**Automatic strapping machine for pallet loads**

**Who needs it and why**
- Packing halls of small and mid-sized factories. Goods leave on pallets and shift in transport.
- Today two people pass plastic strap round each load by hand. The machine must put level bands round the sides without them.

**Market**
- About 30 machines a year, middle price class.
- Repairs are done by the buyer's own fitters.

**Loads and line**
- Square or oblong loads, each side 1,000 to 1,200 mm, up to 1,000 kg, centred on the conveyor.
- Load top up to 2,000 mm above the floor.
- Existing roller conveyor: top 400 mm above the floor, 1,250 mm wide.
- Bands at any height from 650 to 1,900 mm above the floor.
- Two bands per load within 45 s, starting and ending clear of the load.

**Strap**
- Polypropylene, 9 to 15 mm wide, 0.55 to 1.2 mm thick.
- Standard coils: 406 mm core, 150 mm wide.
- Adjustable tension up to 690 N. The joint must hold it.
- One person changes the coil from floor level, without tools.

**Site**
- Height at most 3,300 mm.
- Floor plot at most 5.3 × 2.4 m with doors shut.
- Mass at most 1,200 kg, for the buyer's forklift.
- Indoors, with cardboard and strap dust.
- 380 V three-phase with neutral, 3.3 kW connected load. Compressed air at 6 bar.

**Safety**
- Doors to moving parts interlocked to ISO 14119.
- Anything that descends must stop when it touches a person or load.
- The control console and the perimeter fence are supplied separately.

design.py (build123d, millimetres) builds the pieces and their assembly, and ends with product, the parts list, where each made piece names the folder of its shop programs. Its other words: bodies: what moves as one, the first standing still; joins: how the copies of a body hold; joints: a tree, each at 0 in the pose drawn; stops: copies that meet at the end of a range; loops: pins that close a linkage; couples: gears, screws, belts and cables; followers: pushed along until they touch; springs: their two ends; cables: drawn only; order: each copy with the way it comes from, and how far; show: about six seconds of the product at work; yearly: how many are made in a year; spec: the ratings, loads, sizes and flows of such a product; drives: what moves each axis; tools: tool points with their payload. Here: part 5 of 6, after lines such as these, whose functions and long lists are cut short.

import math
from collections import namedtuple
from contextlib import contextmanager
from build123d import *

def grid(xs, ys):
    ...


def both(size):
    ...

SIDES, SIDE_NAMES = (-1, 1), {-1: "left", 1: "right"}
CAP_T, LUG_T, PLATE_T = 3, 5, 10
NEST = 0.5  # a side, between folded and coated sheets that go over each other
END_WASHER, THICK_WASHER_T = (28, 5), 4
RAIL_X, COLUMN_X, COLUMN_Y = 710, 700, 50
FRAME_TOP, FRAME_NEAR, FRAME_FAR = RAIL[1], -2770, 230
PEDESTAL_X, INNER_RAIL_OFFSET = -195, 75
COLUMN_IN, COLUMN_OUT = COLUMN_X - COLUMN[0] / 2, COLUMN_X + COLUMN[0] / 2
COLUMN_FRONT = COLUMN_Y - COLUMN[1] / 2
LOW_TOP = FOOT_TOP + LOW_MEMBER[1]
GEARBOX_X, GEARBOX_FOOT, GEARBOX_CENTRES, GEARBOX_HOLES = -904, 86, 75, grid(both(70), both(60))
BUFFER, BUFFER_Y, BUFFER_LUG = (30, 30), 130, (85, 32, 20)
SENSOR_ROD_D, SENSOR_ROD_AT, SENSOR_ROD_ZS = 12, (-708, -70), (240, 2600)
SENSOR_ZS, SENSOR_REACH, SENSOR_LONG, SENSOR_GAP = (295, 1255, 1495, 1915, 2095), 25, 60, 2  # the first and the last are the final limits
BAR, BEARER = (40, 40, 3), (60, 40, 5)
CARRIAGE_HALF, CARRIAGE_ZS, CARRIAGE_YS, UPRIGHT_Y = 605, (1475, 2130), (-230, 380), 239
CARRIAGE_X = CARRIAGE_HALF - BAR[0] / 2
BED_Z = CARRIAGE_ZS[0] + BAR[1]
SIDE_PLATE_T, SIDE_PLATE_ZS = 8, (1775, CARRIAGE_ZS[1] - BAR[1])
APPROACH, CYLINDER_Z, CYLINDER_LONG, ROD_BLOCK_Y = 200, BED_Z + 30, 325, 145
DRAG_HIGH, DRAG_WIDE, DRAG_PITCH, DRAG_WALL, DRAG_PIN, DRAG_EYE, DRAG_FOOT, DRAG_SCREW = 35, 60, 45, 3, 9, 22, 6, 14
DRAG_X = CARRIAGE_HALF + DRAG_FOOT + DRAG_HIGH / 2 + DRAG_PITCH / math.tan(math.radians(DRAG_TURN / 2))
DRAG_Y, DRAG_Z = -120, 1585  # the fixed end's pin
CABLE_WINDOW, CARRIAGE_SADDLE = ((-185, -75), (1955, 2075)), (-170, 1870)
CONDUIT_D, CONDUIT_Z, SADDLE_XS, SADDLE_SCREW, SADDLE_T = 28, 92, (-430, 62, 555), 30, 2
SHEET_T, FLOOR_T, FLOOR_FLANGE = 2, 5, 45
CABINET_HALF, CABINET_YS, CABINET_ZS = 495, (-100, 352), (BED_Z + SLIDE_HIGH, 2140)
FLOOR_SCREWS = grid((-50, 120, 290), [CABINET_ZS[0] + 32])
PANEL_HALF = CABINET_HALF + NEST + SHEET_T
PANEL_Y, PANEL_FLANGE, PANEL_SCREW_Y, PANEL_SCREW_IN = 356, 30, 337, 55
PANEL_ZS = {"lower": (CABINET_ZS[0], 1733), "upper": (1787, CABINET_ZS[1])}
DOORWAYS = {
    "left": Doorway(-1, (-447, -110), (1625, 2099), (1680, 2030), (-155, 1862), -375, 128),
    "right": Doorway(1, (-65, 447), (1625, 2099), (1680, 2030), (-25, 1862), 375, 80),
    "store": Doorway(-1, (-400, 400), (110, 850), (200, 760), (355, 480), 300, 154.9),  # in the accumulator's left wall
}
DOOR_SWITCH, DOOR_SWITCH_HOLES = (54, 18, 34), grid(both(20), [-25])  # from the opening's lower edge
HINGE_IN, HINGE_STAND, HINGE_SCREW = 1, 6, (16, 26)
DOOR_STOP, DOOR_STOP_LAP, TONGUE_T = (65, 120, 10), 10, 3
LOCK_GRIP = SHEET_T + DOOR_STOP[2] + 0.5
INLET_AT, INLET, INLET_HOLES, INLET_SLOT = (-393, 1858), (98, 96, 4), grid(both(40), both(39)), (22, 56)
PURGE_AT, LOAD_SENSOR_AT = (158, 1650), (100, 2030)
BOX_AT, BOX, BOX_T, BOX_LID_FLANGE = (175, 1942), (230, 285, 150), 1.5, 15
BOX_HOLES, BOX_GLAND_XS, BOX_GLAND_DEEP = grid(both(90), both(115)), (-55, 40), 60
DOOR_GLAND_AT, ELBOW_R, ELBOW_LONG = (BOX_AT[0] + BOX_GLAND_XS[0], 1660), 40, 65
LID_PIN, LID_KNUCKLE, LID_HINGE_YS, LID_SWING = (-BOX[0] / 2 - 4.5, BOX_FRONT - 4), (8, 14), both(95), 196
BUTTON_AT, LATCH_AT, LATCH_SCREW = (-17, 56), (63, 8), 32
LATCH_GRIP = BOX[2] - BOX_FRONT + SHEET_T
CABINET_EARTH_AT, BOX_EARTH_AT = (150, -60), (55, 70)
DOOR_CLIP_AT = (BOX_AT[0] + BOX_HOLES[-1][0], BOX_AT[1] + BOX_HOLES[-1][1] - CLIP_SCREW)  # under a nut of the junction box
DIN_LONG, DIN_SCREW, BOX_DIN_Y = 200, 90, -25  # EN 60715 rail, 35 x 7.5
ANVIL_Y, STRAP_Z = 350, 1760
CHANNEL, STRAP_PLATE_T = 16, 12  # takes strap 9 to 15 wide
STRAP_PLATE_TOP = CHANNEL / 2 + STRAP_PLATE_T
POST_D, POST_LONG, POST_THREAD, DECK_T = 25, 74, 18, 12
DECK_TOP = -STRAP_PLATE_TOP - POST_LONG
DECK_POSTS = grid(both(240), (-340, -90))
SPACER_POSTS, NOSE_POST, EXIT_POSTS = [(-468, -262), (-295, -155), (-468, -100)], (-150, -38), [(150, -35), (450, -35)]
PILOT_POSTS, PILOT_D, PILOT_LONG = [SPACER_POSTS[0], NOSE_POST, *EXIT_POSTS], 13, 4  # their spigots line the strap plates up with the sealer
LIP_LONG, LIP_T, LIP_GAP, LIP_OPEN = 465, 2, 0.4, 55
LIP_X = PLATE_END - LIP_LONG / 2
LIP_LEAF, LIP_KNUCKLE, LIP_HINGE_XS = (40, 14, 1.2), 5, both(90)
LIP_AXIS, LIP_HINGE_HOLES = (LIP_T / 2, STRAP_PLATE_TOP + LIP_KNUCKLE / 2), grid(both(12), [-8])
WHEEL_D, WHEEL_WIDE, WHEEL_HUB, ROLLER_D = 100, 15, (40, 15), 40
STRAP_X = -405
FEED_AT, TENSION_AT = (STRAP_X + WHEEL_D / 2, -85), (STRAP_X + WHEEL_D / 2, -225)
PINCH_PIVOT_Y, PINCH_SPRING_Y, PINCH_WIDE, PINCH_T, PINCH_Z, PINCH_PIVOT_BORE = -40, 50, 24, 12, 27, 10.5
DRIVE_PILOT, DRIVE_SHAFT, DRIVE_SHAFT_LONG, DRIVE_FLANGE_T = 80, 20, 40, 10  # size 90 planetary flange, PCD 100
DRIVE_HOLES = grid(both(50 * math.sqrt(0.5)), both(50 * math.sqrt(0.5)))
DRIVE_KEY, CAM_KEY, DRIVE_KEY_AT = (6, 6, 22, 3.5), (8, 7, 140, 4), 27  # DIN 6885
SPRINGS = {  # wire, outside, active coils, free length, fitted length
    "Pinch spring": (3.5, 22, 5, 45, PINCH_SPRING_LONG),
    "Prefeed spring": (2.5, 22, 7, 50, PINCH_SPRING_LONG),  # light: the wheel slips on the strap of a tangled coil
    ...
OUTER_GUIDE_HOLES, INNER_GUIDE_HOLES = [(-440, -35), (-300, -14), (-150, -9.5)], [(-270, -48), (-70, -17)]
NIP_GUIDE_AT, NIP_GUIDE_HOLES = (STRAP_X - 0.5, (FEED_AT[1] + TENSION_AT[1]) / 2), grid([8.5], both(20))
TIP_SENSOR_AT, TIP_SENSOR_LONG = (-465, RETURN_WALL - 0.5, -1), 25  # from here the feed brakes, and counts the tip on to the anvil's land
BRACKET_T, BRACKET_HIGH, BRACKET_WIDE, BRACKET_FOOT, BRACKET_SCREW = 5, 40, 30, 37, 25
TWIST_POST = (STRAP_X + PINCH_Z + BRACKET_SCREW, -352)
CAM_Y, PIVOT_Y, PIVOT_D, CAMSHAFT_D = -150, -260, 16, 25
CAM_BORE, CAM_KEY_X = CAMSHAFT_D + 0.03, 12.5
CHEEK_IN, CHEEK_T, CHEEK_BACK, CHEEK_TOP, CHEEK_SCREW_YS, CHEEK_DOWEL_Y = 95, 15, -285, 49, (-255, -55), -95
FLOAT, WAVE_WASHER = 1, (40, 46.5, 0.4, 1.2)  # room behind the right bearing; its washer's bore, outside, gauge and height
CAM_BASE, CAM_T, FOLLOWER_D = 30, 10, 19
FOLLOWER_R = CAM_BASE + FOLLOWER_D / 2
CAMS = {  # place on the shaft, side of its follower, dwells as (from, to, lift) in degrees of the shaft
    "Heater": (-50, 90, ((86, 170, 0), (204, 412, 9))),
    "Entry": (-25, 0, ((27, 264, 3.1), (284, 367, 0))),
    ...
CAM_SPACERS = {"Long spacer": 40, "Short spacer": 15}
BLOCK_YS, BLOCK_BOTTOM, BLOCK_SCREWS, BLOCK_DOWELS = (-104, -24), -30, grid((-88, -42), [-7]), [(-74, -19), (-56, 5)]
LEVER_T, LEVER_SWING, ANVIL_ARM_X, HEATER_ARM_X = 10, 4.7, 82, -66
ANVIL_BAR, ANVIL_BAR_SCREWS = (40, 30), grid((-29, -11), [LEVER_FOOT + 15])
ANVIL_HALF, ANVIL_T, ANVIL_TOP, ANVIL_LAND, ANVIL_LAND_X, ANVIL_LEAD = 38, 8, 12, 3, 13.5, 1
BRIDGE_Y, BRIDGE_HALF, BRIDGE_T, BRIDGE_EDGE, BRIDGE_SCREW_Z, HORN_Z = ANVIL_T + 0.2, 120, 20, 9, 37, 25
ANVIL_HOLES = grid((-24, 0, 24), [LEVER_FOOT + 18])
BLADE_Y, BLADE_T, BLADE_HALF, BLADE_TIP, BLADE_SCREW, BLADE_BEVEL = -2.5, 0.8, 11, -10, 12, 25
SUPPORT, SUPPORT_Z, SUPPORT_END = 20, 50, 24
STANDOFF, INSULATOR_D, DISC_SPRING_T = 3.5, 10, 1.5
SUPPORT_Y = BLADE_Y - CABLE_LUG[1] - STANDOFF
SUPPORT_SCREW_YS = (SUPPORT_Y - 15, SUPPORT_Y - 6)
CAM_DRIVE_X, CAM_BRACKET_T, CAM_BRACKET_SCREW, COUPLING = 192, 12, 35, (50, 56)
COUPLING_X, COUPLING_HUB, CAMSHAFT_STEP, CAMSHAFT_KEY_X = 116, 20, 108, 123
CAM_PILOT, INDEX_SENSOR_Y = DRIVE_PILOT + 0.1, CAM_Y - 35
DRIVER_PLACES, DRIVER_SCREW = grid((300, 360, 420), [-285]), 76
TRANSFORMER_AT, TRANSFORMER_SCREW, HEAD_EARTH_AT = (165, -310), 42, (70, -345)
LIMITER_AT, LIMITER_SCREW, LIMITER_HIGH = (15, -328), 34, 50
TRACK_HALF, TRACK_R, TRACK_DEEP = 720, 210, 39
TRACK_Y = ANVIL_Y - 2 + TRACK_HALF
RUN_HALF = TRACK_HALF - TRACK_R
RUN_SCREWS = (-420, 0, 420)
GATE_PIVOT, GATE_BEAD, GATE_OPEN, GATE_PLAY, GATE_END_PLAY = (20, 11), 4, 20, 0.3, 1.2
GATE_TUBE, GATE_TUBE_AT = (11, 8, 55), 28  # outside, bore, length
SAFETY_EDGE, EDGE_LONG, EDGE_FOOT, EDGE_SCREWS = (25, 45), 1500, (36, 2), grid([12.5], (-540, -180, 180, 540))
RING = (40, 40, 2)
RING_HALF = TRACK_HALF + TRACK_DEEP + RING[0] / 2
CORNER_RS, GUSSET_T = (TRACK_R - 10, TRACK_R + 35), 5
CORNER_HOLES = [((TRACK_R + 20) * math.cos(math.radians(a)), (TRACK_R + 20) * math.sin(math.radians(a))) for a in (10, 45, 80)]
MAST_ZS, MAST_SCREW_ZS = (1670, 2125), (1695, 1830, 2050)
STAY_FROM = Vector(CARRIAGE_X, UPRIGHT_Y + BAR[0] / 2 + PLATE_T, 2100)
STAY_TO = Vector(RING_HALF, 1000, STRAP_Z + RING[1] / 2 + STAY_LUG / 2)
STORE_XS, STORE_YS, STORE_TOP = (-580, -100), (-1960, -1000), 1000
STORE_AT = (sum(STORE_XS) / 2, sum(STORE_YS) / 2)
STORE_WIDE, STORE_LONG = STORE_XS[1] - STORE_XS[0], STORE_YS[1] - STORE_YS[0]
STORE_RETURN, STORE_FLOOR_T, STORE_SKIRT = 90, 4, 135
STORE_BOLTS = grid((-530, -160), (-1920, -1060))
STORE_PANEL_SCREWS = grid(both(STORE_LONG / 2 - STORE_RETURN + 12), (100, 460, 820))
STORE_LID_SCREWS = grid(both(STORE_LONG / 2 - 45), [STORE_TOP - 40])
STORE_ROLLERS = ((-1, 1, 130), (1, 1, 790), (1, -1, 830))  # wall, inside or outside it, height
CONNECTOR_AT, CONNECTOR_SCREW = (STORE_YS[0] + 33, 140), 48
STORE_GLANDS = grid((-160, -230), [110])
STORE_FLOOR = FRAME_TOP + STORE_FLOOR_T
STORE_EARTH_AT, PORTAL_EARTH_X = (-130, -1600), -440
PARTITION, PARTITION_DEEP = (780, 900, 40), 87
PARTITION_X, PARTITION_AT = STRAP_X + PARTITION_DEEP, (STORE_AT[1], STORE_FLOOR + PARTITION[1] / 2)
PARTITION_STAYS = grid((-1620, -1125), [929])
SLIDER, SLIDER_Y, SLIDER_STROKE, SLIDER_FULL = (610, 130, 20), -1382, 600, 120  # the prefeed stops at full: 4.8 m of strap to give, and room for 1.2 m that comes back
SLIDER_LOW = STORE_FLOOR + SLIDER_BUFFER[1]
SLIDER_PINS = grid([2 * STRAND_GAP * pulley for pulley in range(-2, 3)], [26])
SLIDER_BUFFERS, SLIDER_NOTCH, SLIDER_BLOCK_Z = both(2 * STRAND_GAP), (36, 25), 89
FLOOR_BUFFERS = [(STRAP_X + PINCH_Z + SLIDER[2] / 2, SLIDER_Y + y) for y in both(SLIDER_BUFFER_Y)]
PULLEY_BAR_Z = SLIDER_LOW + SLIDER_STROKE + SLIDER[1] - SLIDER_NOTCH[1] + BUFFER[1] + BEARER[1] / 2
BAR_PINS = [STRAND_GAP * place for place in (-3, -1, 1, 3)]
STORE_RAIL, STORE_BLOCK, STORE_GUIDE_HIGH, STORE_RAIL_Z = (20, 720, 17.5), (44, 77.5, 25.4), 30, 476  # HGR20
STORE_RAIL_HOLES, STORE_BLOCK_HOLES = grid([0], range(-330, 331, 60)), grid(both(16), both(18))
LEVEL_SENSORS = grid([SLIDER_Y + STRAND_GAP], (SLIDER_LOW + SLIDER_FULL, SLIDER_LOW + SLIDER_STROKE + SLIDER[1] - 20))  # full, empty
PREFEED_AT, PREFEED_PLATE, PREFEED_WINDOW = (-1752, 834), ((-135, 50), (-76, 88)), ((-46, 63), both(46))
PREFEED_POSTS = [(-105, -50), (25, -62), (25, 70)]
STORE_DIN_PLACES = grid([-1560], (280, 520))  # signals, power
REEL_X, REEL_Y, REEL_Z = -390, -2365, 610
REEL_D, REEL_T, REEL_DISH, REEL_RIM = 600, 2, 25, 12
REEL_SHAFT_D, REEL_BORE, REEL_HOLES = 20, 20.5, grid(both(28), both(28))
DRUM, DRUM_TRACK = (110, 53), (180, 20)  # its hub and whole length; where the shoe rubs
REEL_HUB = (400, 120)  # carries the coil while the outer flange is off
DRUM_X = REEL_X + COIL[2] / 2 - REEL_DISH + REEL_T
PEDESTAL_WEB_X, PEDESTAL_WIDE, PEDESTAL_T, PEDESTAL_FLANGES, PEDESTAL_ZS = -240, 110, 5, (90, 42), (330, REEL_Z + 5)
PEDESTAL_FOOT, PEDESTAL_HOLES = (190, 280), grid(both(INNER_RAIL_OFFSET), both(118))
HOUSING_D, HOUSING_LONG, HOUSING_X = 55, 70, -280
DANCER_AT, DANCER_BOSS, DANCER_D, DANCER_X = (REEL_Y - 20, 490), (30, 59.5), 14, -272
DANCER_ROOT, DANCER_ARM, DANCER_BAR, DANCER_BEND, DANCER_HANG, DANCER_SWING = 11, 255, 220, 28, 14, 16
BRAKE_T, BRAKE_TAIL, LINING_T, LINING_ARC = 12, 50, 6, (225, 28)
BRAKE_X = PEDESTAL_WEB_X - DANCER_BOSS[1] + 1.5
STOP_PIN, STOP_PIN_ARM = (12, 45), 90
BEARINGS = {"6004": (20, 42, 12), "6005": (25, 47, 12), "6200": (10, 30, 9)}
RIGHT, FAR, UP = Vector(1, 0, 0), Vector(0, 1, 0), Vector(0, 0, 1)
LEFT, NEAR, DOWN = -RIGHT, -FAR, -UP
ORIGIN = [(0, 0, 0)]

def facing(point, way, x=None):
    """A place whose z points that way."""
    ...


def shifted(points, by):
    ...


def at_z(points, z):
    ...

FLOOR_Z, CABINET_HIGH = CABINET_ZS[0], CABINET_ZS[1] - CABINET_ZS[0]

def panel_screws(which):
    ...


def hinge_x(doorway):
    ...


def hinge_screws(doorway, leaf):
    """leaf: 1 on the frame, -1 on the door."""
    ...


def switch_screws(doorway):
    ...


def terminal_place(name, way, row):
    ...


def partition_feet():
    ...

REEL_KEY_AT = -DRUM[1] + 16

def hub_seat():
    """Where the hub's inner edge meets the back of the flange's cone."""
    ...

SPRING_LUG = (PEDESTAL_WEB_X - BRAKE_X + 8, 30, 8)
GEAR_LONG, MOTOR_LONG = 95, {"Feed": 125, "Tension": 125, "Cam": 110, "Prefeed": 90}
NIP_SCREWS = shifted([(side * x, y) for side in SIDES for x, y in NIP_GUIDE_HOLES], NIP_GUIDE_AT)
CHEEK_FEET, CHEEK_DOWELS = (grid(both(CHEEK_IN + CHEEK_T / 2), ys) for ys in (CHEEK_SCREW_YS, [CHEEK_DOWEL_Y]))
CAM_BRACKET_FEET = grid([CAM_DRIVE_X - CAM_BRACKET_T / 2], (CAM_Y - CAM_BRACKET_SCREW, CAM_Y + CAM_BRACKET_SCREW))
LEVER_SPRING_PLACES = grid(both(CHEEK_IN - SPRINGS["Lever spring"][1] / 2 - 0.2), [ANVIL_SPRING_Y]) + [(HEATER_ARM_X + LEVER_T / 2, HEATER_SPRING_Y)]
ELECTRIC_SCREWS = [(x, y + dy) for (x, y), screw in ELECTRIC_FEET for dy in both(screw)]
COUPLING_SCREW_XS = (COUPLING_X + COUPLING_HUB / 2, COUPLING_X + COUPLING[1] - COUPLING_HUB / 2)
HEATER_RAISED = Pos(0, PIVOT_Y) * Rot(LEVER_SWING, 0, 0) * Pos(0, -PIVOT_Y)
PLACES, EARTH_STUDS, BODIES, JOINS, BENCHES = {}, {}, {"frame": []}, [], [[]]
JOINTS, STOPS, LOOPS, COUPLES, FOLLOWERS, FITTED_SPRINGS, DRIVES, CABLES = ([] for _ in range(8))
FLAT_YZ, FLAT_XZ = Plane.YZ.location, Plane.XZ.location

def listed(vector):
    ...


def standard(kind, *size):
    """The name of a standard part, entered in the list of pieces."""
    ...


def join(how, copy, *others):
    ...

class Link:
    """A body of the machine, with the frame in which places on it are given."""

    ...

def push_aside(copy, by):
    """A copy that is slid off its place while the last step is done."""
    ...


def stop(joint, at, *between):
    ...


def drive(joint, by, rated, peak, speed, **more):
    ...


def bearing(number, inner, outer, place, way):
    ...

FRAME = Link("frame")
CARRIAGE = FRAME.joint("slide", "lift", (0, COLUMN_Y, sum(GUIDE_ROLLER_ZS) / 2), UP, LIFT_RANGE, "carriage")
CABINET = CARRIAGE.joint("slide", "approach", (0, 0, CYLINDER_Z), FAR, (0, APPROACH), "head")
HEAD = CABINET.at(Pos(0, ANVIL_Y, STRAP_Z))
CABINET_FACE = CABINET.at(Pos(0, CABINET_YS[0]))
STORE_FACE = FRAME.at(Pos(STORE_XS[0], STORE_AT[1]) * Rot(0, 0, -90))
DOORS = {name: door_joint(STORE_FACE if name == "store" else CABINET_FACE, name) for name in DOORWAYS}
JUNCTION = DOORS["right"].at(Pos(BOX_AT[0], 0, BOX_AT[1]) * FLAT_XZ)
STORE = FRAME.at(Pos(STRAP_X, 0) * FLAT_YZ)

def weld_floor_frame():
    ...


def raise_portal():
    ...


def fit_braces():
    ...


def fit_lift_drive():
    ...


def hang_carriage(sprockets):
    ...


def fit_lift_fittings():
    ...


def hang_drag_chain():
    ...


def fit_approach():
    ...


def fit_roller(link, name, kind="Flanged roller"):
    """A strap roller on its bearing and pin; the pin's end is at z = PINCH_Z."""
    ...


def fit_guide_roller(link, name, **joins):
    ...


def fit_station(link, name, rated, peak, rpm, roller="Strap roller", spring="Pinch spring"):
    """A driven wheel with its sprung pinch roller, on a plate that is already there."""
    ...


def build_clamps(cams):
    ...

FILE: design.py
def build_levers(cams):
    anvil = HEAD.joint("hinge", "anvil", (0, PIVOT_Y, 0), LEFT, (0, LEVER_SWING))
    heater = HEAD.joint("hinge", "heater", (HEATER_ARM_X + LEVER_T, PIVOT_Y, 0), LEFT, (0, LEVER_SWING))
    studs = lambda y: [(x, y, SUPPORT_Z) for x in both(BLADE_SCREW)]
    with HEAD.aside("heater lever", UP * 130):
        arm = heater.put("Heater arm", Pos(HEATER_ARM_X, 0))
        heater.put("Lever bush", facing((HEATER_ARM_X, PIVOT_Y, 0), RIGHT), LEFT, press=arm)
        tip = heater.at(HEATER_RAISED)
        (roller,) = tip.fasten("Lever roller", [(HEATER_ARM_X + LEVER_T, CAM_Y, FOLLOWER_R)], RIGHT)
        tip.put("Heater support", way=RIGHT)
        tip.screws(4, 25, [(HEATER_ARM_X, y, SUPPORT_Z) for y in SUPPORT_SCREW_YS], LEFT)
        for y, way in ((SUPPORT_Y, FAR), (SUPPORT_Y - SUPPORT, NEAR)):
            tip.fasten("Heater insulator", studs(y), way * 12)
        tip.step([tip.copy("Heater lug", facing(point, NEAR, RIGHT)) for point in studs(BLADE_Y)], FAR)
        tip.put("Heater blade", facing((0, BLADE_Y, 0), FAR, LEFT), FAR)
        tip.buttons(6, 40, studs(BLADE_Y + BLADE_T), FAR)
        tip.fasten("Spring washer", studs(SUPPORT_Y - SUPPORT - STANDOFF), NEAR * 12)
        tip.fasten(standard("Nut", 6), studs(SUPPORT_Y - SUPPORT - STANDOFF - DISC_SPRING_T), NEAR * 12)
        HEAD.put("Lever shaft", facing((0, PIVOT_Y, 0), RIGHT), RIGHT)
    FOLLOWERS.append({"joint": "heater", "between": [roller, cams["Heater"]], "toward": 1})
    for side in SIDES:
        out, inner, outer = RIGHT * side, side * ANVIL_ARM_X, side * (ANVIL_ARM_X + LEVER_T)
        with HEAD.aside(f"{SIDE_NAMES[side]} anvil arm", out):
            arm = anvil.put(f"{SIDE_NAMES[side]} anvil arm".capitalize(), Pos(min(inner, outer), 0))
            anvil.put("Lever bush", facing((outer, PIVOT_Y, 0), -out), out, press=arm)
            if side > 0:
                (roller,) = anvil.fasten("Lever roller", [(inner, CAM_Y, -FOLLOWER_R)], LEFT)
    anvil.put("Anvil bar", way=FAR)
    for side in SIDES:
        anvil.screws(6, 20, [(side * (ANVIL_ARM_X + LEVER_T), y, z) for y, z in ANVIL_BAR_SCREWS], RIGHT * side, "Countersunk screw")
    anvil.put("Anvil", way=FAR)
    anvil.screws(6, 20, [(x, ANVIL_T, z) for x, z in ANVIL_HOLES], FAR, "Countersunk screw")
    FOLLOWERS.append({"joint": "anvil", "between": [roller, cams["Anvil"]], "toward": -1})


def fit_lip(side, way):
    link, name = HEAD.at(facing((side * LIP_X, 0, 0), way, RIGHT * way.Z)), f"{SIDE_NAMES[side]} {'upper' if way == UP else 'lower'} lip"
    flap = link.joint("hinge", name, (LIP_HINGE_XS[0], *LIP_AXIS), RIGHT, (0, LIP_OPEN), holds_by="load")
    with link.aside(name, FAR):
        lip = flap.put("Strap lip")
        for x in LIP_HINGE_XS:
            _, leaf = link.step([link.copy("Plate leaf", Pos(x, 0)), flap.copy("Lip leaf", Pos(x, 0))], UP)
            join("weld", leaf, lip)
    link.buttons(4, 10, [point for x in LIP_HINGE_XS for point in at_z(shifted(LIP_HINGE_HOLES, (x, 0)), STRAP_PLATE_TOP + LIP_LEAF[2])])


def build_head():
    shaft = HEAD.joint("hinge", "seal", (0, CAM_Y, 0), RIGHT, body="camshaft")
    along = lambda x, way=RIGHT: facing((x, CAM_Y, 0), way, FAR)
    cams, under = {name: f"{name} cam-1" for name in CAMS}, DECK_TOP - DECK_T
    HEAD.dowels(HEAD.put("Head deck", Pos(0, 0, under)), 20, at_z(CHEEK_DOWELS, DECK_TOP), UP)
    HEAD.fasten("Head post", at_z(DECK_POSTS, under), DOWN)
    HEAD.screws(8, 25, at_z(DECK_POSTS, DECK_TOP))
    for name, posts in (("Head post", SPACER_POSTS[1:] + [TWIST_POST]), ("Pilot post", PILOT_POSTS)):
        HEAD.fasten(name, at_z(posts, DECK_TOP), UP)
    HEAD.fasten("Thick washer", at_z(PILOT_POSTS, under), DOWN * 10)
    HEAD.screws(8, 25, at_z(SPACER_POSTS[1:] + [TWIST_POST], under) + at_z(PILOT_POSTS, under - THICK_WASHER_T), DOWN)
    HEAD.screws(8, 12, at_z(LEVER_SPRING_PLACES, DECK_TOP))  # their heads centre the springs
    for place, lever in zip(LEVER_SPRING_PLACES, ("anvil", "anvil", "heater")):
        HEAD.spring("Lever spring", (*place, DECK_TOP), UP, Link(lever), UP)
    with HEAD.aside("sealer", UP):
        build_clamps(cams)
        with HEAD.aside("camshaft", NEAR):
            core, x = shaft.put("Camshaft", along(0)), -CHEEK_IN
            spacers = {length: name for name, length in CAM_SPACERS.items()}
            shaft.put("Cam key", along(CAM_KEY_X), FAR * 10)
            for name, (place, _, _) in CAMS.items():
                shaft.put(spacers[place - CAM_T / 2 - x], along(x) if x > -CHEEK_IN else along(place - CAM_T / 2, LEFT), RIGHT * 250)
                shaft.put(f"{name} cam", along(place), RIGHT * 250)
                x = place + CAM_T / 2
            shaft.put(spacers[CHEEK_IN - x], along(x), RIGHT * 70)
        build_levers(cams)
        for side, name in zip(SIDES, ("Left cheek", "Right cheek")):
            out = RIGHT * side
            inner, outer = bearing(6005, shaft, HEAD, along(side * CHEEK_IN, out), out)
            join("press", inner, core)
            if side > 0:
                HEAD.put("Wave washer", along(CHEEK_IN + BEARINGS["6005"][2] + (FLOAT - WAVE_WASHER[3]) / 2), out)
            HEAD.put(name, Pos(side * CHEEK_IN, 0), out, press=[outer] if side < 0 else [])
            HEAD.screws(8, 30, [(side * (CHEEK_IN + CHEEK_T), y, z) for y, z in BLOCK_SCREWS], out)
            HEAD.end_screw(25, (side * (CHEEK_IN + CHEEK_T), PIVOT_Y, 0), out)
        HEAD.put("Proximity switch", facing((CAMS["Heater"][0] - CAM_T / 2 - 1, INDEX_SENSOR_Y, 0), RIGHT), LEFT)
        HEAD.sensor_nuts([(-CHEEK_IN - CHEEK_T, INDEX_SENSOR_Y, 0)], LEFT * 25)
    HEAD.screws(8, 25, at_z(CHEEK_FEET, under), DOWN)
    shaft.put("Drive key", along(CAMSHAFT_KEY_X), FAR * 10)
    shaft.put("Cam coupling", along(COUPLING_X), RIGHT * 35)
    HEAD.put("Cam bracket", Pos(CAM_DRIVE_X, CAM_Y))
    HEAD.screws(8, 25, at_z(CAM_BRACKET_FEET, under), DOWN)
    with HEAD.aside("cam drive", RIGHT):
        motor = HEAD.step([HEAD.copy("Cam gearmotor", along(CAM_DRIVE_X) * Rot(0, 0, 90)), shaft.copy("Cam output", along(CAM_DRIVE_X))], UP)
        shaft.put("Drive key", along(CAM_DRIVE_X - DRIVE_KEY_AT), FAR * 10)
    HEAD.at(along(CAM_DRIVE_X)).screws(6, 20, at_z(DRIVE_HOLES, DRIVE_FLANGE_T))
    shaft.screws(6, 12, [(x, CAM_Y + DRIVE_SHAFT / 2 + DRIVE_KEY[1] - DRIVE_KEY[3] + 12, 0) for x in COUPLING_SCREW_XS], FAR, "Set screw")
    drive("seal", motor, 28, 85, 360)
    off_spigots = UP * (PILOT_LONG + 0.5)
    with HEAD.aside("feed unit", [off_spigots, LEFT * 80, UP * 150]):
        HEAD.put("Motor plate", Pos(0, 0, CHANNEL / 2))
        fit_station(HEAD.at(Pos(*FEED_AT)), "Feed", 11, 34, 600)
        fit_station(HEAD.at(Pos(*TENSION_AT)), "Tension", 16, 47, 640)
        for name, place in (("Outer guide", Location()), ("Inner guide", Location()), ("Nip guide", Pos(*NIP_GUIDE_AT)), ("Nip guide", Pos(*NIP_GUIDE_AT) * Rot(0, 0, 180))):
            HEAD.put(name, Pos(0, 0, -CHANNEL / 2) * place, DOWN)
        HEAD.put("Feed table", Pos(0, 0, -STRAP_PLATE_TOP), DOWN)
        for length, places in ((40, OUTER_GUIDE_HOLES + INNER_GUIDE_HOLES), (35, NIP_SCREWS)):
            HEAD.screws(5, length, at_z(places, -STRAP_PLATE_TOP), DOWN)
        HEAD.put("Tip sensor", facing(TIP_SENSOR_AT, FAR), NEAR * TIP_SENSOR_LONG)
        for way in (UP, DOWN):
            fit_lip(-1, way)
    for x, y in SPACER_POSTS:
        HEAD.put("Plate spacer", Pos(x, y, -CHANNEL / 2), (LEFT if x < STRAP_X else RIGHT) * 40)
    for name, way, z in (("lower", DOWN, -STRAP_PLATE_TOP), ("upper", UP, CHANNEL / 2)):
        with HEAD.aside(f"{name} exit plate", [off_spigots, FAR * 70]):
            HEAD.put("Exit plate", Pos(0, 0, z))
            fit_lip(1, way)
        if way == DOWN:
            HEAD.put("Exit guide", Pos(0, 0, -CHANNEL / 2), [RIGHT * 90, UP * 150])
    HEAD.fasten("Thick washer", at_z(EXIT_POSTS, STRAP_PLATE_TOP), UP * 10)
    HEAD.screws(8, 55, at_z(SPACER_POSTS + [NOSE_POST], STRAP_PLATE_TOP) + at_z(EXIT_POSTS, STRAP_PLATE_TOP + THICK_WASHER_T))
    for side in SIDES:
        HEAD.put("Anvil bridge", facing((0, 0, 0), UP * side, RIGHT * side), FAR)
    HEAD.screws(8, 35, [(x, BRIDGE_Y + BRIDGE_T, z) for x, z in grid(both(CHEEK_IN + CHEEK_T / 2), both(BRIDGE_SCREW_Z))], FAR, "Countersunk screw")
    fit_guide_roller(HEAD.at(Pos(STRAP_X, TWIST_POST[1], ROLLER_D / 2) * FLAT_YZ), "twist roller")
    HEAD.screws(8, 16, [(*TWIST_POST, BRACKET_T - STRAP_PLATE_TOP)])
    units = [("Servo driver", place) for place in DRIVER_PLACES] + [("Heater transformer", TRANSFORMER_AT), ("Heater limiter", LIMITER_AT)]
    HEAD.step([HEAD.copy(name, Pos(*place, DECK_TOP)) for name, place in units], UP)
    HEAD.screws(5, 12, at_z(ELECTRIC_SCREWS, DECK_TOP + 4))
    HEAD.earth("head", (*HEAD_EARTH_AT, DECK_TOP))


def fit_gland(link, place, name="Conduit gland"):
    link.at(place).put(name, way=UP * 15)
    link.at(place).fasten("Gland nut", [(0, 0, -SHEET_T)], DOWN * 15)


def fit_rail(link, modules):
    with link.aside(f"rail from the {modules[0][0].lower()} on, {link.body}", UP * 160):
        rail = link.put("Din rail")
        for name, x in modules:
            link.put(name, Pos(x, 0), RIGHT * DIN_LONG, clamp=rail)
    link.buttons(4, 8, at_z(grid(both(DIN_SCREW), [0]), 1))


def fit_door_stop(face, sheet, name, plate):
    doorway = DOORWAYS[name]
    x = doorway.xs[1] - DOOR_STOP_LAP + DOOR_STOP[0] / 2
    return face.put(plate, Pos(x, SHEET_T + DOOR_STOP[2], doorway.lock[1]) * FLAT_XZ, FAR, weld=sheet)


def fit_doorway(face, sheet, name):
    doorway = DOORWAYS[name]
    face.clinch(sheet, [(x, SHEET_T, z) for x, z in hinge_screws(doorway, 1)], FAR)
    face.put("Door switch", Pos(doorway.switch_x, SHEET_T, doorway.zs[0]), FAR)
    face.buttons(4, 10, [(x, 0, z) for x, z in switch_screws(doorway)], NEAR)


def fit_lock(link, name, housing, spindle):
    turning = link.joint("hinge", f"{name} lock", (0, 0, 0), UP)
    JOINTS[-1]["holds_by"] = link.step([link.copy(housing), turning.copy(spindle)], UP * 25)
    return turning


def fit_tongue(spindle, link, way):
    link.step([spindle.copy("Lock tongue", Location())], way)
    spindle.buttons(5, 10, [(0, 0, -LOCK_GRIP - TONGUE_T)], DOWN)


def hang_door(face, name, rest, *fittings):
    doorway, leaf = DOORWAYS[name], DOORS[name]
    inward = LEFT * doorway.side
    with leaf.aside(leaf.body, NEAR * 160):
        sheet = leaf.put(leaf.body.capitalize(), Pos(0, 0, doorway.zs[0]))
        leaf.clinch(sheet, [(x, SHEET_T, z) for x, z in hinge_screws(doorway, -1)], FAR)
        housing = leaf.at(facing((doorway.lock[0], 0, doorway.lock[1]), NEAR, inward))
        knob = fit_lock(housing, name, "Lock housing", "Lock knob")
        housing.fasten("Panel nut", [(0, 0, -SHEET_T)], DOWN * 20)
        for fit in fittings:
            fit(sheet)
    fit_tongue(knob, face, FAR * 20 if name == "store" else [FAR * 20, UP * 150, FAR * 520])
    stop(leaf.body, 0, sheet, rest)
    for z in doorway.hinge_zs:
        pin = facing((hinge_x(doorway), -HINGE_STAND, z), DOWN * doorway.side, inward)
        face.step([face.copy("Frame leaf", pin), leaf.copy("Door leaf", pin)], NEAR)
    for link, which in ((face, 1), (leaf, -1)):
        link.buttons(4, 8, [(x, -3, z) for x, z in hinge_screws(doorway, which)], NEAR)


def close_cabinet():
    with CABINET.aside("head", [UP * 20, FAR * 450]):
        build_head()
    CABINET.screws(8, 20, at_z(shifted(DECK_POSTS, (0, ANVIL_Y)), FLOOR_Z), DOWN)
    with CABINET.aside("cabinet", NEAR * 650):
        shell = CABINET.put("Cabinet shell", Pos(0, 0, FLOOR_Z))
        frame = CABINET_FACE.put("Door frame", Pos(0, 0, FLOOR_Z), NEAR, weld=shell)
        rest = fit_door_stop(CABINET_FACE, frame, "left", "Door stop")
        for side, name in SIDE_NAMES.items():
            CABINET.clinch(shell, [(side * (CABINET_HALF - SHEET_T), y, z) for which in PANEL_ZS for y, z in panel_screws(which)], LEFT * side)
            fit_doorway(CABINET_FACE, frame, name)
    for side in SIDES:
        CABINET.buttons(5, 10, [(side * CABINET_HALF, y, z) for y, z in FLOOR_SCREWS], RIGHT * side)
    hang_door(CABINET_FACE, "left", rest, fit_inlet)
    hang_door(CABINET_FACE, "right", rest, fit_junction_box)
    CABINET.put("Lower panel", Pos(0, 0, FLOOR_Z), FAR)
    with CABINET.aside("upper panel", FAR * 80):
        CABINET.put("Upper panel", Pos(0, 0, FLOOR_Z))
        eye = CABINET.at(facing((LOAD_SENSOR_AT[0], PANEL_Y, LOAD_SENSOR_AT[1]), FAR))
        with eye.aside("load photocell", UP * 80):
            eye.put("Photocell", Pos(0, 0, 8))
            eye.sensor_nuts(ORIGIN, UP * 10)
        eye.sensor_nuts([(0, 0, -SHEET_T)], DOWN * 70)
    for side in SIDES:
        CABINET.buttons(4, 8, [(side * PANEL_HALF, y, z) for which in PANEL_ZS for y, z in panel_screws(which)], RIGHT * side)


def fit_inlet(sheet):
    plate = DOORS["left"].at(Pos(INLET_AT[0], 0, INLET_AT[1]) * FLAT_XZ)
    plate.clinch(sheet, at_z(INLET_HOLES, -SHEET_T), DOWN)
    plate.put("Inlet plate")
    plate.buttons(4, 8, at_z(INLET_HOLES, INLET[2]))
    fit_guide_roller(DOORS["left"].at(facing((STRAP_X, -INLET[2] - BRACKET_HIGH, INLET_AT[1]), RIGHT, UP)), "inlet roller")
    plate.screws(8, 25, [(TWIST_POST[0] - INLET_AT[0], 0, INLET[2] + BRACKET_T)])
    plate.fasten(standard("Lock nut", 8), [(TWIST_POST[0] - INLET_AT[0], 0, -SHEET_T)], DOWN * 10)


def fit_junction_box(sheet):
    JUNCTION.clinch(sheet, at_z(grid(both(DIN_SCREW), [BOX_DIN_Y]), -SHEET_T), DOWN)
    box = JUNCTION.put("Junction box")
    JUNCTION.earth("door", (*BOX_EARTH_AT, SHEET_T), 2 * SHEET_T)
    JUNCTION.screws(5, 16, at_z(BOX_HOLES, SHEET_T))
    DOORS["right"].put("Loom clip", facing((DOOR_CLIP_AT[0], SHEET_T, DOOR_CLIP_AT[1]), UP, LEFT), FAR)
    JUNCTION.fasten(standard("Lock nut", 5), at_z(BOX_HOLES[:-1], -SHEET_T) + at_z(BOX_HOLES[-1:], -SHEET_T - SADDLE_T), DOWN * 15)
    for x in BOX_GLAND_XS:
        fit_gland(JUNCTION, facing((x, -BOX[1] / 2, BOX_GLAND_DEEP), NEAR))
    outside = DOORS["right"].at(FLAT_XZ)
    fit_gland(outside, Pos(*DOOR_GLAND_AT), "Elbow gland")
    outside.put("Purge fitting", Pos(*PURGE_AT) * Rot(0, 0, -15), UP * 15)
    outside.sensor_nuts([(*PURGE_AT, -SHEET_T)], DOWN * 15)
    fit_rail(JUNCTION.at(Pos(0, BOX_DIN_Y, SHEET_T)), [("Circuit breaker", -74), ("Heater relay", -52), ("Io module", -9), ("Terminal row", 50)])
    lid = JUNCTION.joint("hinge", "junction lid", (LID_PIN[0], LID_HINGE_YS[0], LID_PIN[1]), NEAR, (0, LID_SWING), holds_by="hand", lifts_off=True, after={"lid lock": 90})
    with lid.aside(lid.body, [FAR * 8, LEFT * 8, UP * 60]):
        stop(lid.body, 0, lid.put("Junction lid"), box)
        lid.fasten("Stop button", [(*BUTTON_AT, BOX[2])], UP)
        lid.fasten("Panel nut", [(*BUTTON_AT, BOX[2] - BOX_T)], DOWN)
        handle = lid.at(Pos(*LATCH_AT, BOX[2]))
        spindle = fit_lock(handle, "lid", "Lid handle", "Lid spindle")
        handle.buttons(4, 8, at_z(grid([0], both(LATCH_SCREW)), -BOX_T), DOWN)
        fit_tongue(spindle.at(Pos(0, 0, LOCK_GRIP - LATCH_GRIP)), lid, DOWN * 20)


def fit_track():
    ring = CARRIAGE.at(Pos(0, TRACK_Y, STRAP_Z))
    corners = [ring.at(Rot(0, 0, angle) * Pos(RUN_HALF, RUN_HALF)) for angle in (-90, 0, 90, 180)]
    with ring.aside("track", FAR * 200):
        tubes = []
        for angle in (0, 90, 180):
            tubes.append(ring.put("Ring tube", Rot(0, 0, angle) * Pos(RING_HALF, 0), weld=tubes[-1:]))
        roots = []
        for side, limb in zip(SIDES, (tubes[2], tubes[0])):
            roots.append(ring.put("Ring root", facing((side * RING_HALF, -RING_HALF, 0), UP * side, RIGHT * side), weld=limb))
            start, end = (Vector(side * p.X, p.Y, p.Z) for p in (STAY_FROM, STAY_TO))
            mast = CARRIAGE.put("Ring mast", Pos(start.X, start.Y, sum(MAST_ZS) / 2) * FLAT_XZ, NEAR, weld=roots[-1])
            lug = CARRIAGE.put("Stay lug", facing(end, FAR), weld=limb)
            line = (end - start).normalized()
            CARRIAGE.put("Ring stay", facing(start, line, FAR - line * line.Y), weld=[mast, lug])
        rim = [roots[1], *tubes, roots[0]]
        for number, corner in enumerate(corners):
            corner.put("Ring gusset", Pos(0, 0, -CHANNEL / 2 - SHEET_T - GUSSET_T), DOWN, weld=rim[number : number + 2])
        for name, angle in (("right", 0), ("far", 90), ("left", 180)):
            run = ring.at(Rot(0, 0, angle) * Pos(TRACK_HALF, 0) * FLAT_XZ)
            with run.aside(f"{name} run", LEFT):
                profile, gates = run.put("Track profile"), []
                for level, half in (("upper", run), ("lower", run.at(Rot(180, 0, 0)))):
                    gate = half.joint("hinge", f"{name} {level} gate", GATE_PIVOT, DOWN, (0, GATE_OPEN), holds_by="load")
                    gates.append(gate.put("Track gate", way=UP * 2.1 * RUN_HALF))
                    for end in (0, GATE_OPEN):
                        stop(gate.body, end, gates[-1], profile)
                elastics = [run.put("Gate tube", Pos(GATE_TUBE_AT, 0, z), UP * (1.1 * RUN_HALF - z)) for z in RUN_SCREWS]
            for elastic, screw in zip(elastics, run.screws(5, 10, [(TRACK_DEEP + RING[2], 0, z) for z in RUN_SCREWS], RIGHT, clear=RING[0])):
                join("press", elastic, screw)
            underside = ring.at(Rot(0, 0, angle) * Pos(RING_HALF, 0, -RING[1] / 2))
            underside.put("Ring edge", way=DOWN)
            underside.buttons(4, 8, at_z(EDGE_SCREWS, -EDGE_FOOT[1]), DOWN)
        for corner in corners:
            corner.put("Corner cover", facing((0, 0, -CHANNEL / 2), DOWN, FAR))
            corner.put("Track corner")
            corner.put("Corner cover", Pos(0, 0, CHANNEL / 2))
            corner.screws(5, 25, at_z(CORNER_HOLES, CHANNEL / 2 + SHEET_T))
    for side in SIDES:
        heads = [facing((side * CARRIAGE_X, UPRIGHT_Y + BAR[0] / 2 - BAR[2], z), NEAR) for z in MAST_SCREW_ZS]
        CARRIAGE.step([CARRIAGE.copy(standard("Cap screw", 10, 16), head) for head in heads], [NEAR * 60, LEFT * side * BAR[0]])


def store_roller_y(wall, inside):
    return STORE_AT[1] + wall * ((STORE_LONG - SHEET_T) / 2 - inside * (SHEET_T / 2 + BRACKET_HIGH))


def weld_partition():
    sheet = STORE.put("Store partition", Pos(*PARTITION_AT, PARTITION_DEEP))
    for place in LEVEL_SENSORS:
        STORE.put("Sensor boss", Pos(*place, PARTITION_DEEP + SHEET_T), weld=sheet)
    for place in shifted(PREFEED_POSTS, PREFEED_AT):
        STORE.put("Prefeed post", Pos(*place, STRAP_PLATE_TOP), DOWN, weld=sheet)
    STORE.put("Rail pad", Pos(SLIDER_Y, STORE_RAIL_Z, PARTITION_DEEP - PLATE_T), DOWN, weld=sheet)
    FRAME.put("Pulley bar", Pos(PARTITION_X - BEARER[0] / 2, SLIDER_Y, PULLEY_BAR_Z), LEFT, weld=sheet)
    STORE.clinch(sheet, [(y + screw, z, PARTITION_DEEP) for y, z in STORE_DIN_PLACES for screw in both(DIN_SCREW)], DOWN)


def build_festoon():
    """Five pulleys on a weighted slider, which hangs in the strap under four fixed ones; with the strap slack it rests on its buffers."""
    seat, level = PARTITION_DEEP - PLATE_T, STORE.at(Pos(SLIDER_Y, SLIDER_LOW))
    slider = level.joint("slide", "store slider", (0, SLIDER_BLOCK_Z, seat - STORE_RAIL[2]), FAR, (0, SLIDER_STROKE), holds_by="load")
    rail = STORE.at(facing((SLIDER_Y, STORE_RAIL_Z, seat), DOWN, RIGHT))
    _, runner = rail.step([rail.copy("Store rail"), slider.copy("Store block", facing((0, SLIDER_BLOCK_Z, seat), DOWN, RIGHT))], UP)
    for half in (STORE_RAIL_HOLES[:6], STORE_RAIL_HOLES[6:]):
        rail.screws(5, 16, at_z(half, 9), clear=STORE_GUIDE_HIGH)
    push_aside(runner, UP * (SLIDER_STROKE - SLIDER_FULL))
    with slider.aside(slider.body, DOWN):
        weight = slider.put("Store slider", Pos(0, 0, PINCH_Z))
        for number, place in enumerate(SLIDER_PINS, 1):
            fit_roller(slider.at(Pos(*place)), f"lower pulley {number}", "Store pulley")
        slider.screws(8, 30, at_z(SLIDER_PINS, PINCH_Z + SLIDER[2]))
    slider.screws(5, 25, at_z(shifted(STORE_BLOCK_HOLES, (0, SLIDER_BLOCK_Z)), PINCH_Z), DOWN)
    bar = STORE.at(Pos(SLIDER_Y, PULLEY_BAR_Z))
    for number, y in enumerate(BAR_PINS, 1):
        fit_roller(bar.at(Pos(y, 0)), f"upper pulley {number}", "Store pulley")
    bar.screws(8, 16, [(y, 0, PINCH_Z + BEARER[2]) for y in BAR_PINS], clear=BEARER[0])
    buffers = bar.fasten("Buffer", [(y, -BEARER[1] / 2, PINCH_Z + BUFFER[0] / 2) for y in SLIDER_BUFFERS], NEAR * 20)
    stop(slider.body, SLIDER_STROKE, weight, buffers[0])
    return weight


def fit_accumulator():
    back = PARTITION_DEEP + SHEET_T
    rollers = [FRAME.at(facing((STRAP_X, store_roller_y(end, face), z), RIGHT, UP * end * face)) for end, face, z in STORE_ROLLERS]
    with FRAME.aside("accumulator", UP):
        wall = FRAME.put("Store wall", Pos(*STORE_AT))
        base = FRAME.put("Store floor", Pos(*STORE_AT, FRAME_TOP), DOWN, weld=wall)
        for place in FLOOR_BUFFERS:
            FRAME.put("Buffer foot", facing((*place, FRAME_TOP), DOWN), DOWN, weld=base)
        for link, (end, face, _) in zip(rollers, STORE_ROLLERS):
            link.put("Roller bracket", Pos(0, 0, PINCH_Z), [FAR * 20, RIGHT * end * face * STORE_TOP], weld=wall)
        for place in PARTITION_STAYS:
            STORE.put("Partition stay", facing((*place, PARTITION_DEEP), DOWN), weld=wall)
        rest = fit_door_stop(STORE_FACE, wall, "store", "Store stop")
        fit_doorway(STORE_FACE, wall, "store")
        lid_nuts, panel_nuts = (shifted(screws, (STORE_AT[1], 0)) for screws in (STORE_LID_SCREWS, STORE_PANEL_SCREWS))
        FRAME.clinch(wall, [(STORE_XS[0] + SHEET_T, y, z) for y, z in lid_nuts], RIGHT)
        FRAME.clinch(wall, [(STORE_XS[1] - SHEET_T, y, z) for y, z in lid_nuts + panel_nuts + shifted(grid([0], both(CONNECTOR_SCREW)), CONNECTOR_AT)], LEFT)
        FRAME.clinch(base, at_z(partition_feet(), FRAME_TOP), DOWN, 6)
        FRAME.earth("accumulator", (*STORE_EARTH_AT, STORE_FLOOR), STORE_FLOOR_T)
        buffers = FRAME.fasten("Slider buffer", at_z(FLOOR_BUFFERS, STORE_FLOOR), UP * 30)
    FRAME.screws(6, 12, at_z(STORE_BOLTS, STORE_FLOOR))
    hang_door(STORE_FACE, "store", rest)
    for number, link in enumerate(rollers, 1):
        fit_roller(link, f"store roller {number}")
        link.screws(8, 16, [(0, 0, PINCH_Z + BRACKET_T)])
    with FRAME.aside("prefeed unit", [UP * 20, RIGHT * 125, UP * 1000]):
        weld_partition()
        STORE.step([STORE.copy("Proximity switch", facing((*place, PINCH_Z + SLIDER[2] + SENSOR_GAP), DOWN)) for place in LEVEL_SENSORS], UP)
        STORE.sensor_nuts(at_z(LEVEL_SENSORS, back + LUG_T), UP * 30)
        stop("store slider", 0, build_festoon(), buffers[0])
        station = STORE.at(Pos(*PREFEED_AT))
        with station.aside("prefeed station", DOWN * 200):
            station.put("Prefeed plate", Pos(0, 0, CHANNEL / 2))
            fit_station(station, "Prefeed", 14, 28, 120, "Prefeed roller", "Prefeed spring")
        station.screws(8, 25, at_z(PREFEED_POSTS, CHANNEL / 2), DOWN)
        rails = [("Terminal row", -45), ("Io module", 30)], [("Circuit breaker", -74), ("Power terminals", 0)]
        for place, modules in zip(STORE_DIN_PLACES, rails):
            fit_rail(STORE.at(Pos(*place, back)), modules)
    FRAME.buttons(6, 12, at_z(partition_feet(), STORE_FLOOR + SHEET_T))
    STORE.buttons(6, 12, at_z(PARTITION_STAYS, back))
    socket = FRAME.at(Pos(STORE_XS[1], *CONNECTOR_AT) * FLAT_YZ)
    socket.put("Base connector")
    socket.buttons(4, 8, at_z(grid([0], both(CONNECTOR_SCREW)), 4))
    for x, z in STORE_GLANDS:
        fit_gland(FRAME, facing((x, STORE_YS[1], z), FAR))
    FRAME.put("Store panel", Pos(STORE_XS[1], STORE_AT[1]), RIGHT)
    FRAME.buttons(4, 8, [(STORE_XS[1] + SHEET_T, STORE_AT[1] + y, z) for y, z in STORE_PANEL_SCREWS], RIGHT)
    FRAME.put("Store lid", Pos(*STORE_AT, STORE_TOP) * Rot(180, 0, 0), UP * 150)
    for side, x in zip(SIDES, STORE_XS):
        FRAME.buttons(4, 8, [(x + side * (NEST + SHEET_T), STORE_AT[1] + y, z) for y, z in STORE_LID_SCREWS], RIGHT * side)

def fit_dispenser():
    pivot = FRAME.at(Pos(0, *DANCER_AT))
    dancer = pivot.joint("hinge", "dancer", (DANCER_X, 0, 0), RIGHT, (0, DANCER_SWING))
    seat = Vector(BRAKE_X + BRAKE_T / 2, SPRINGS["Brake spring"][4], -BRAKE_TAIL)
    axle = FRAME.at(Pos(0, REEL_Y, REEL_Z) * FLAT_YZ)
    reel = axle.joint("hinge", "reel", (0, 0, HOUSING_X + HOUSING_LONG / 2), UP, holds_by=["Brake lining-1", "Brake drum-1"])
    with FRAME.aside("pedestal", UP):
        post = FRAME.put("Pedestal", Pos(PEDESTAL_WEB_X, REEL_Y))
        FRAME.put("Pedestal foot", Pos(PEDESTAL_X, REEL_Y, FRAME_TOP), DOWN, weld=post)
        housing = axle.put("Reel housing", Pos(0, 0, HOUSING_X), DOWN, weld=post)
        pivot.put("Spring lug", facing((PEDESTAL_WEB_X - SPRING_LUG[0] / 2, seat.Y, seat.Z), FAR, RIGHT), LEFT, weld=post)
        beside = facing((PEDESTAL_WEB_X, (DANCER_D + STOP_PIN[0]) / 2, -STOP_PIN_ARM), LEFT)
        pin = pivot.put("Dancer stop", Rot(DANCER_SWING - DANCER_HANG, 0, 0) * beside, LEFT, weld=post)
    FRAME.bolts(12, 35, at_z(shifted(PEDESTAL_HOLES, (PEDESTAL_X, REEL_Y)), FRAME_TOP + PLATE_T), washers=True)
    pivot.screws(8, 12, [seat], NEAR)
    pivot.spring("Brake spring", seat, NEAR, dancer, NEAR * 15)
    with dancer.aside("dancer", [NEAR * 12, LEFT * 80]):
        hung = Rot(-DANCER_HANG, 0, 0) * facing((0, 0, 0), LEFT, DOWN)
        hub = dancer.put("Dancer boss", Pos(PEDESTAL_WEB_X - 0.2, 0) * hung)
        lever = dancer.put("Brake lever", Pos(BRAKE_X, 0) * FLAT_YZ, LEFT, weld=hub)
        rod = dancer.put("Dancer rod", Pos(DANCER_X - 0.2, 0) * hung, DOWN.rotate(Axis.X, -DANCER_HANG), weld=hub)
        lining = dancer.put("Brake lining", Pos(BRAKE_X, 0) * FLAT_YZ, LEFT, glue=lever)
    pivot.fasten("Dancer pivot", [(PEDESTAL_WEB_X, 0, 0)], LEFT * 75)
    pivot.fasten(standard("Nut", 10), [(PEDESTAL_WEB_X + PEDESTAL_T, 0, 0)], RIGHT * 20)  # locks the pivot in the tapped web
    rings = [bearing(6004, reel, axle, Pos(0, 0, HOUSING_X), DOWN)]
    with reel.aside("reel", DOWN * 110):
        shaft = reel.put("Reel shaft", Pos(0, 0, DRUM_X + DRUM[1]))
        reel.put("Drive key", Pos(0, 0, DRUM_X + DRUM[1] + REEL_KEY_AT), RIGHT * 10)
        drum = reel.put("Brake drum", Pos(0, 0, DRUM_X), DOWN * 210)
        with reel.aside("inner flange", DOWN * 210):
            flange = reel.put("Reel flange", Pos(0, 0, DRUM_X))
            reel.put("Reel hub", Pos(0, 0, DRUM_X + hub_seat() - REEL_HUB[1]), DOWN, weld=flange)
        reel.screws(8, 16, at_z(REEL_HOLES, DRUM_X - REEL_T), DOWN)
    reel.put("Reel spacer", Pos(0, 0, HOUSING_X + BEARINGS["6004"][2]), UP * 90)
    rings.append(bearing(6004, reel, axle, facing((0, 0, HOUSING_X + HOUSING_LONG), DOWN), UP))
    for inner, outer in rings:
        join("press", inner, shaft)
        join("press", outer, housing)
    reel.fasten(standard("Lock nut", 16), [(0, 0, HOUSING_X + HOUSING_LONG)], UP * 30)
    outer_x = 2 * REEL_X - DRUM_X
    reel.put("Strap coil", Pos(0, 0, REEL_X), DOWN * 180)
    reel.put("Reel flange", facing((0, 0, outer_x), DOWN), DOWN)
    reel.put("Reel washer", facing((0, 0, outer_x), DOWN), DOWN)
    reel.fasten(standard("Wing nut", 20), [(0, 0, outer_x - LUG_T)], DOWN)
    stop("dancer", 0, lining, drum)
    stop("dancer", DANCER_SWING, rod, pin)


weld_floor_frame()
raise_portal()
hang_carriage(fit_lift_drive())
fit_lift_fittings()
DRAG = hang_drag_chain()
fit_braces()
fit_approach()
close_cabinet()
fit_track()
fit_accumulator()
fit_dispenser()


# ---------------------------------------------------------------- cables, air lines and strap

LEAD, EARTH, AIR, STRAP = "black rubber", "green plastic", "#d8484e plastic", "#232326 plastic"
HOSE_D, STRAP_T = 8, 0.8


def on(copy):
    """The link of a copy, in its piece's own frame."""
    name, number = copy.rsplit("-", 1)
    return Link(next(body for body, members in BODIES.items() if copy in members), PLACES[name][int(number) - 1])


def lay(d, *runs, finish=LEAD, sweep=None):
    """A cable along runs of (link, point, point, ...); it leaves the straight so far before each corner."""
    corners = [(link.body, Vector(link.point(point))) for link, *points in runs for point in points]
    through = []
    for leg, ((body, start), (next_body, end)) in enumerate(zip(corners, corners[1:]), 1):
        way, bends = (end - start).normalized(), (leg > 1, leg < len(corners) - 1)
        cut = min(sweep or 4 * d, (end - start).length / max(sum(bends), 1))
        start, end = start + way * cut * bends[0], end - way * cut * bends[1]
        ends = [[body, listed(start), listed(way)], [next_body, listed(end), listed(way)]]
        through += ends if (end - start).length > 1 else [ends[not bends[1]]]
    CABLES.append({"d": d, "finish": finish, "through": through})


def plug(copy, point, way, straight=40):
    return (on(copy), point, Vector(point) + way * straight)


def terminal(copy, way, row, straight=45):
    return plug(copy, terminal_place(copy.rsplit("-", 1)[0], way, row), UP, straight)


def gland(number, way, straight=40):
    """UP leads out along the conduit, DOWN into the enclosure."""
    return plug(f"Conduit gland-{number}", (0, 0, 10), way, straight)


def sensor(copy):
    return plug(copy, (0, 0, -SENSOR_LONG - 10), DOWN, 20)


def door_switch(number):
    return plug(f"Door switch-{number}", (0, DOOR_SWITCH[1], -DOOR_SWITCH[2] / 2), FAR, 25)


def edge_end(number, end):
    middle = (SAFETY_EDGE[0] - EDGE_FOOT[0]) / 2
    return plug(f"Ring edge-{number}", (middle, end * EDGE_LONG / 2, -10), FAR * end, 20)


def earth(name, straight=70):
    return plug(EARTH_STUDS[name], (14, 0, 2), UP, straight)


def motor_socket(name):
    return plug(f"{name} gearmotor-1", (58, 0, GEAR_LONG + MOTOR_LONG[name] - 30), RIGHT, 70)


def wire(d, start, *runs, **more):
    """Like lay, but the last run is given from the cable's end backward."""
    link, *points = runs[-1]
    lay(d, start, *runs[:-1], (link, *points[::-1]), **more)


def through_chain(across):
    return [(link, (0, 0, across)) for link in DRAG[1:]]


def wire_accumulator():
    power, signal = (lambda *place, copy=copy: terminal(copy, *place) for copy in ("Power terminals-1", "Terminal row-2"))
    socket = lambda y, straight: plug("Base connector-1", (0, y, 0), DOWN, straight)
    wire(12, socket(6, 90), power(1, -1, 94))
    wire(10, socket(-6, 110), signal(1, -1, 74))
    wire(5, power(3, -1, 152), earth("accumulator"), finish=EARTH)
    wire(3, power(0, -1, 50), terminal("Circuit breaker-2", 0, -1, 26))
    wire(3, terminal("Circuit breaker-2", 0, 1, 30), motor_socket("Prefeed"))
    wire(6, power(1, 1, 54), motor_socket("Prefeed"))
    wire(5, signal(11, 1, 60), motor_socket("Prefeed"))
    wire(5, signal(18, 1, 37), terminal("Io module-2", 0, 1, 35))
    for number in (7, 8):
        wire(4, terminal("Io module-2", 20 - 2 * number, 1, 25), sensor(f"Proximity switch-{number}"))
    wire(4, signal(23, -1, 25), (FRAME, (-230, -1885, 75), (-520, -1885, 75)), door_switch(3))
    for number, way, rise in ((3, 6, 124), (4, 9, 66)):
        wire(12, power(way, -1, rise), gland(number, DOWN, 150))
        wire(11, signal(way, -1, rise), gland(number, DOWN, 150))
    wire(8, terminal("Io module-2", 4, -1), gland(4, DOWN, 150))


def wire_base():
    top, front = FRAME_TOP + 8, COLUMN_FRONT - CONDUIT_D / 2 - 0.5
    coil = [(-30, -1850, 70), (-30, -1690, 8), (150, -1690, 8), (150, -1850, 66)]
    lay(16, plug("Base connector-1", (0, 0, 32), UP), (FRAME, *coil, (-85, -2010, top), (-88, -2520, top), (-68, FRAME_NEAR - 30, top), (-50, FRAME_NEAR - 130, 8)), sweep=90)
    fork = (FRAME, (30 - COLUMN_X, -150, 80), (-COLUMN_OUT - 15, -150, 80))
    lay(CONDUIT_D, gland(4, UP, 150), (FRAME, (-560, -650, CONDUIT_D / 2), (-560, -150, 80), fork[1]))
    wire(12, fork, (FRAME, (-COLUMN_OUT - 40, -200, 150)), plug("Lift gearmotor-1", (45, -200, GEARBOX_CENTRES + 100), RIGHT, 70))
    wire(7, fork, (FRAME, (-COLUMN_OUT - 40, -230, 150)), plug("Lift gearmotor-1", (45, -230, GEARBOX_CENTRES + 100), RIGHT, 70))
    wire(5, fork, (FRAME, (-COLUMN_OUT - 15, COLUMN_FRONT - 4, 100), (PORTAL_EARTH_X - 40, COLUMN_FRONT - 4, LOW_TOP + 22)), earth("portal", 20), finish=EARTH)
    for number, z in enumerate(SENSOR_ZS, 1):
        y = SENSOR_ROD_AT[1] + 5 * number
        wire(4, fork, (FRAME, (-COLUMN_OUT - 4, y, 110), (-COLUMN_OUT - 4, y, z - 50)), sensor(f"Proximity switch-{number}"))
    riser, crown, mouth = COLUMN_OUT + CONDUIT_D / 2 + 1, DRAG_Z + 3 * DRAG_PITCH, DRAG_Z + DRAG_PITCH
    floor = [(-480, -500, CONDUIT_D / 2), (-520, front, CONDUIT_Z), (riser + 5, front, CONDUIT_Z), (riser, -30, 350), (riser, COLUMN_Y, 600), (riser, COLUMN_Y, crown)]
    lay(CONDUIT_D, gland(3, UP, 200), (FRAME, *floor, (DRAG_X, DRAG_Y + 8, crown), (DRAG_X, DRAG_Y + 8, mouth)), sweep=90)
    x, (y, z) = CARRIAGE_HALF - SIDE_PLATE_T - CONDUIT_D / 2 - 0.5, CARRIAGE_SADDLE
    for d, aside in ((12, 6), (11, -6)):  # power and signals lie loose in the chain and in the bend above it
        over = [(DRAG[-1].point(0, 0, 0)[0], DRAG_Y + 8 + aside, 2045), (x, y + aside, 2045), (x, y + aside, z + 60)]
        lay(d, (FRAME, (DRAG_X, DRAG_Y + 8 + aside, mouth)), *through_chain(-8 - aside), (CARRIAGE, *over))
    wire(CONDUIT_D, (CARRIAGE, (x, y, z + 60), (x, y, 1800), (545, -160, 1690)), (DOORS["right"], (440, -70, 1600)), gland(2, UP, 190), sweep=90)


def pipe_air():
    rest, y, riser, crown = HOSE_D / 2, DRAG_Y - 16, COLUMN_OUT + 12, DRAG_Z + 2 * DRAG_PITCH
    floor = [(560, -130, rest), (490, -330, rest), (600, -490, 64), (800, -490, 58), (1100, -350, rest), (riser, -70, 380), (riser, -70, crown), (DRAG_X, y, crown)]
    over = [(DRAG[-1].point(0, 0, 0)[0], y, 2066), (510, y, 2066), (500, -170, 1900), (555, -200, 1750), (550, -275, 1480), (400, -275, 1470), (350, -275, 1530)]
    wire(HOSE_D, (FRAME, *floor), *through_chain(16), (CARRIAGE, *over), plug("Air valve-1", (46, 0, 9), RIGHT, 60), finish=AIR, sweep=110)
    for x, port in ((-7, 40), (7, CYLINDER_LONG - 18)):
        wire(HOSE_D, plug("Air valve-1", (x, 27, 9), FAR, port), plug("Cylinder barrel-1", (35, port, 0), RIGHT, 50), finish=AIR)
    tee = (Vector(over[2]) + Vector(over[3])) / 2
    lay(HOSE_D, plug("Purge fitting-1", (22, 0, 18), RIGHT, 90), (DOORS["right"], (450, -45, 1605)), (CARRIAGE, (525, -135, 1710), tee), finish=AIR, sweep=110)


def wire_junction_box():
    row = lambda *place: terminal("Terminal row-1", *place)
    wire(12, gland(2, DOWN, 30), (JUNCTION, (BOX_GLAND_XS[1], -110, 115)), row(5, -1, 83))
    wire(8, gland(2, DOWN, 30), (JUNCTION, (BOX_GLAND_XS[1] + 15, -110, 120)), row(18, -1, 74))
    wire(8, row(1, -1, 70), gland(1, DOWN, 55))
    wire(6, row(12, -1, 68), gland(1, DOWN, 55))
    wire(6, terminal("Io module-1", 3, -1, 30), gland(1, DOWN, 55))
    wire(5, terminal("Heater relay-1", 1, -1, 25), gland(1, DOWN, 55))
    wire(5, row(1, 1), terminal("Io module-1", 5, 1, 30))
    wire(3, row(3, -1, 85), terminal("Circuit breaker-1", 0, -1, 61))
    wire(3, terminal("Circuit breaker-1", 0, 1, 31), terminal("Heater relay-1", 0, 1, 25))
    wire(4, row(9, 1, 40), earth("door"), finish=EARTH)
    wire(3, terminal("Io module-1", 1, 1, 35), terminal("Heater relay-1", 1, 1, 21))
    along_hinge = (JUNCTION, (47, 115, 86), (-85, 115, 100)), (on("Junction lid-1"), (-85, -5, 120), (-49, -5, 120), (-49, BUTTON_AT[1], 86))
    wire(5, row(14, 1, 38), *along_hinge, plug("Stop button-1", (0, 0, -42), DOWN, 22))  # long enough for the lid's whole swing
    lay(CONDUIT_D, (on("Conduit gland-1"), (0, 0, 10)), (on("Elbow gland-1"), (0, ELBOW_LONG - 20, BOX_GLAND_DEEP)))
    sag = (DOORS["right"], (70, -70, 1735), (50, -90, 1660))
    slack = (CARRIAGE, (85, -165, 1550), (100, -40, 1515), (50, -40, 1515), (50, -190, 1565))  # a loop under the cabinet lets the door open
    wire(5, gland(1, UP, 40), sag, slack, plug("Air valve-1", (-75, 0, 9), LEFT, 75), sweep=60)
    wire(3, gland(1, UP, 40), sag, slack, plug("Cylinder barrel-1", (0, 70, 18), UP), sweep=60)


def wire_safety_edges():
    for number in (1, 2):
        wire(4, edge_end(number, 1), edge_end(number + 1, -1))
    x, y, z = CARRIAGE_HALF - BAR[0] - 5, TRACK_Y - RING_HALF + 9, BED_Z + 10
    wire(4, edge_end(1, -1), (CARRIAGE, (x, y, STRAP_Z - RING[1] / 2 - 10), (x, y, z), (x, -170, z)), (DOORS["right"], (440, -70, 1580)), gland(2, UP, 190), sweep=90)
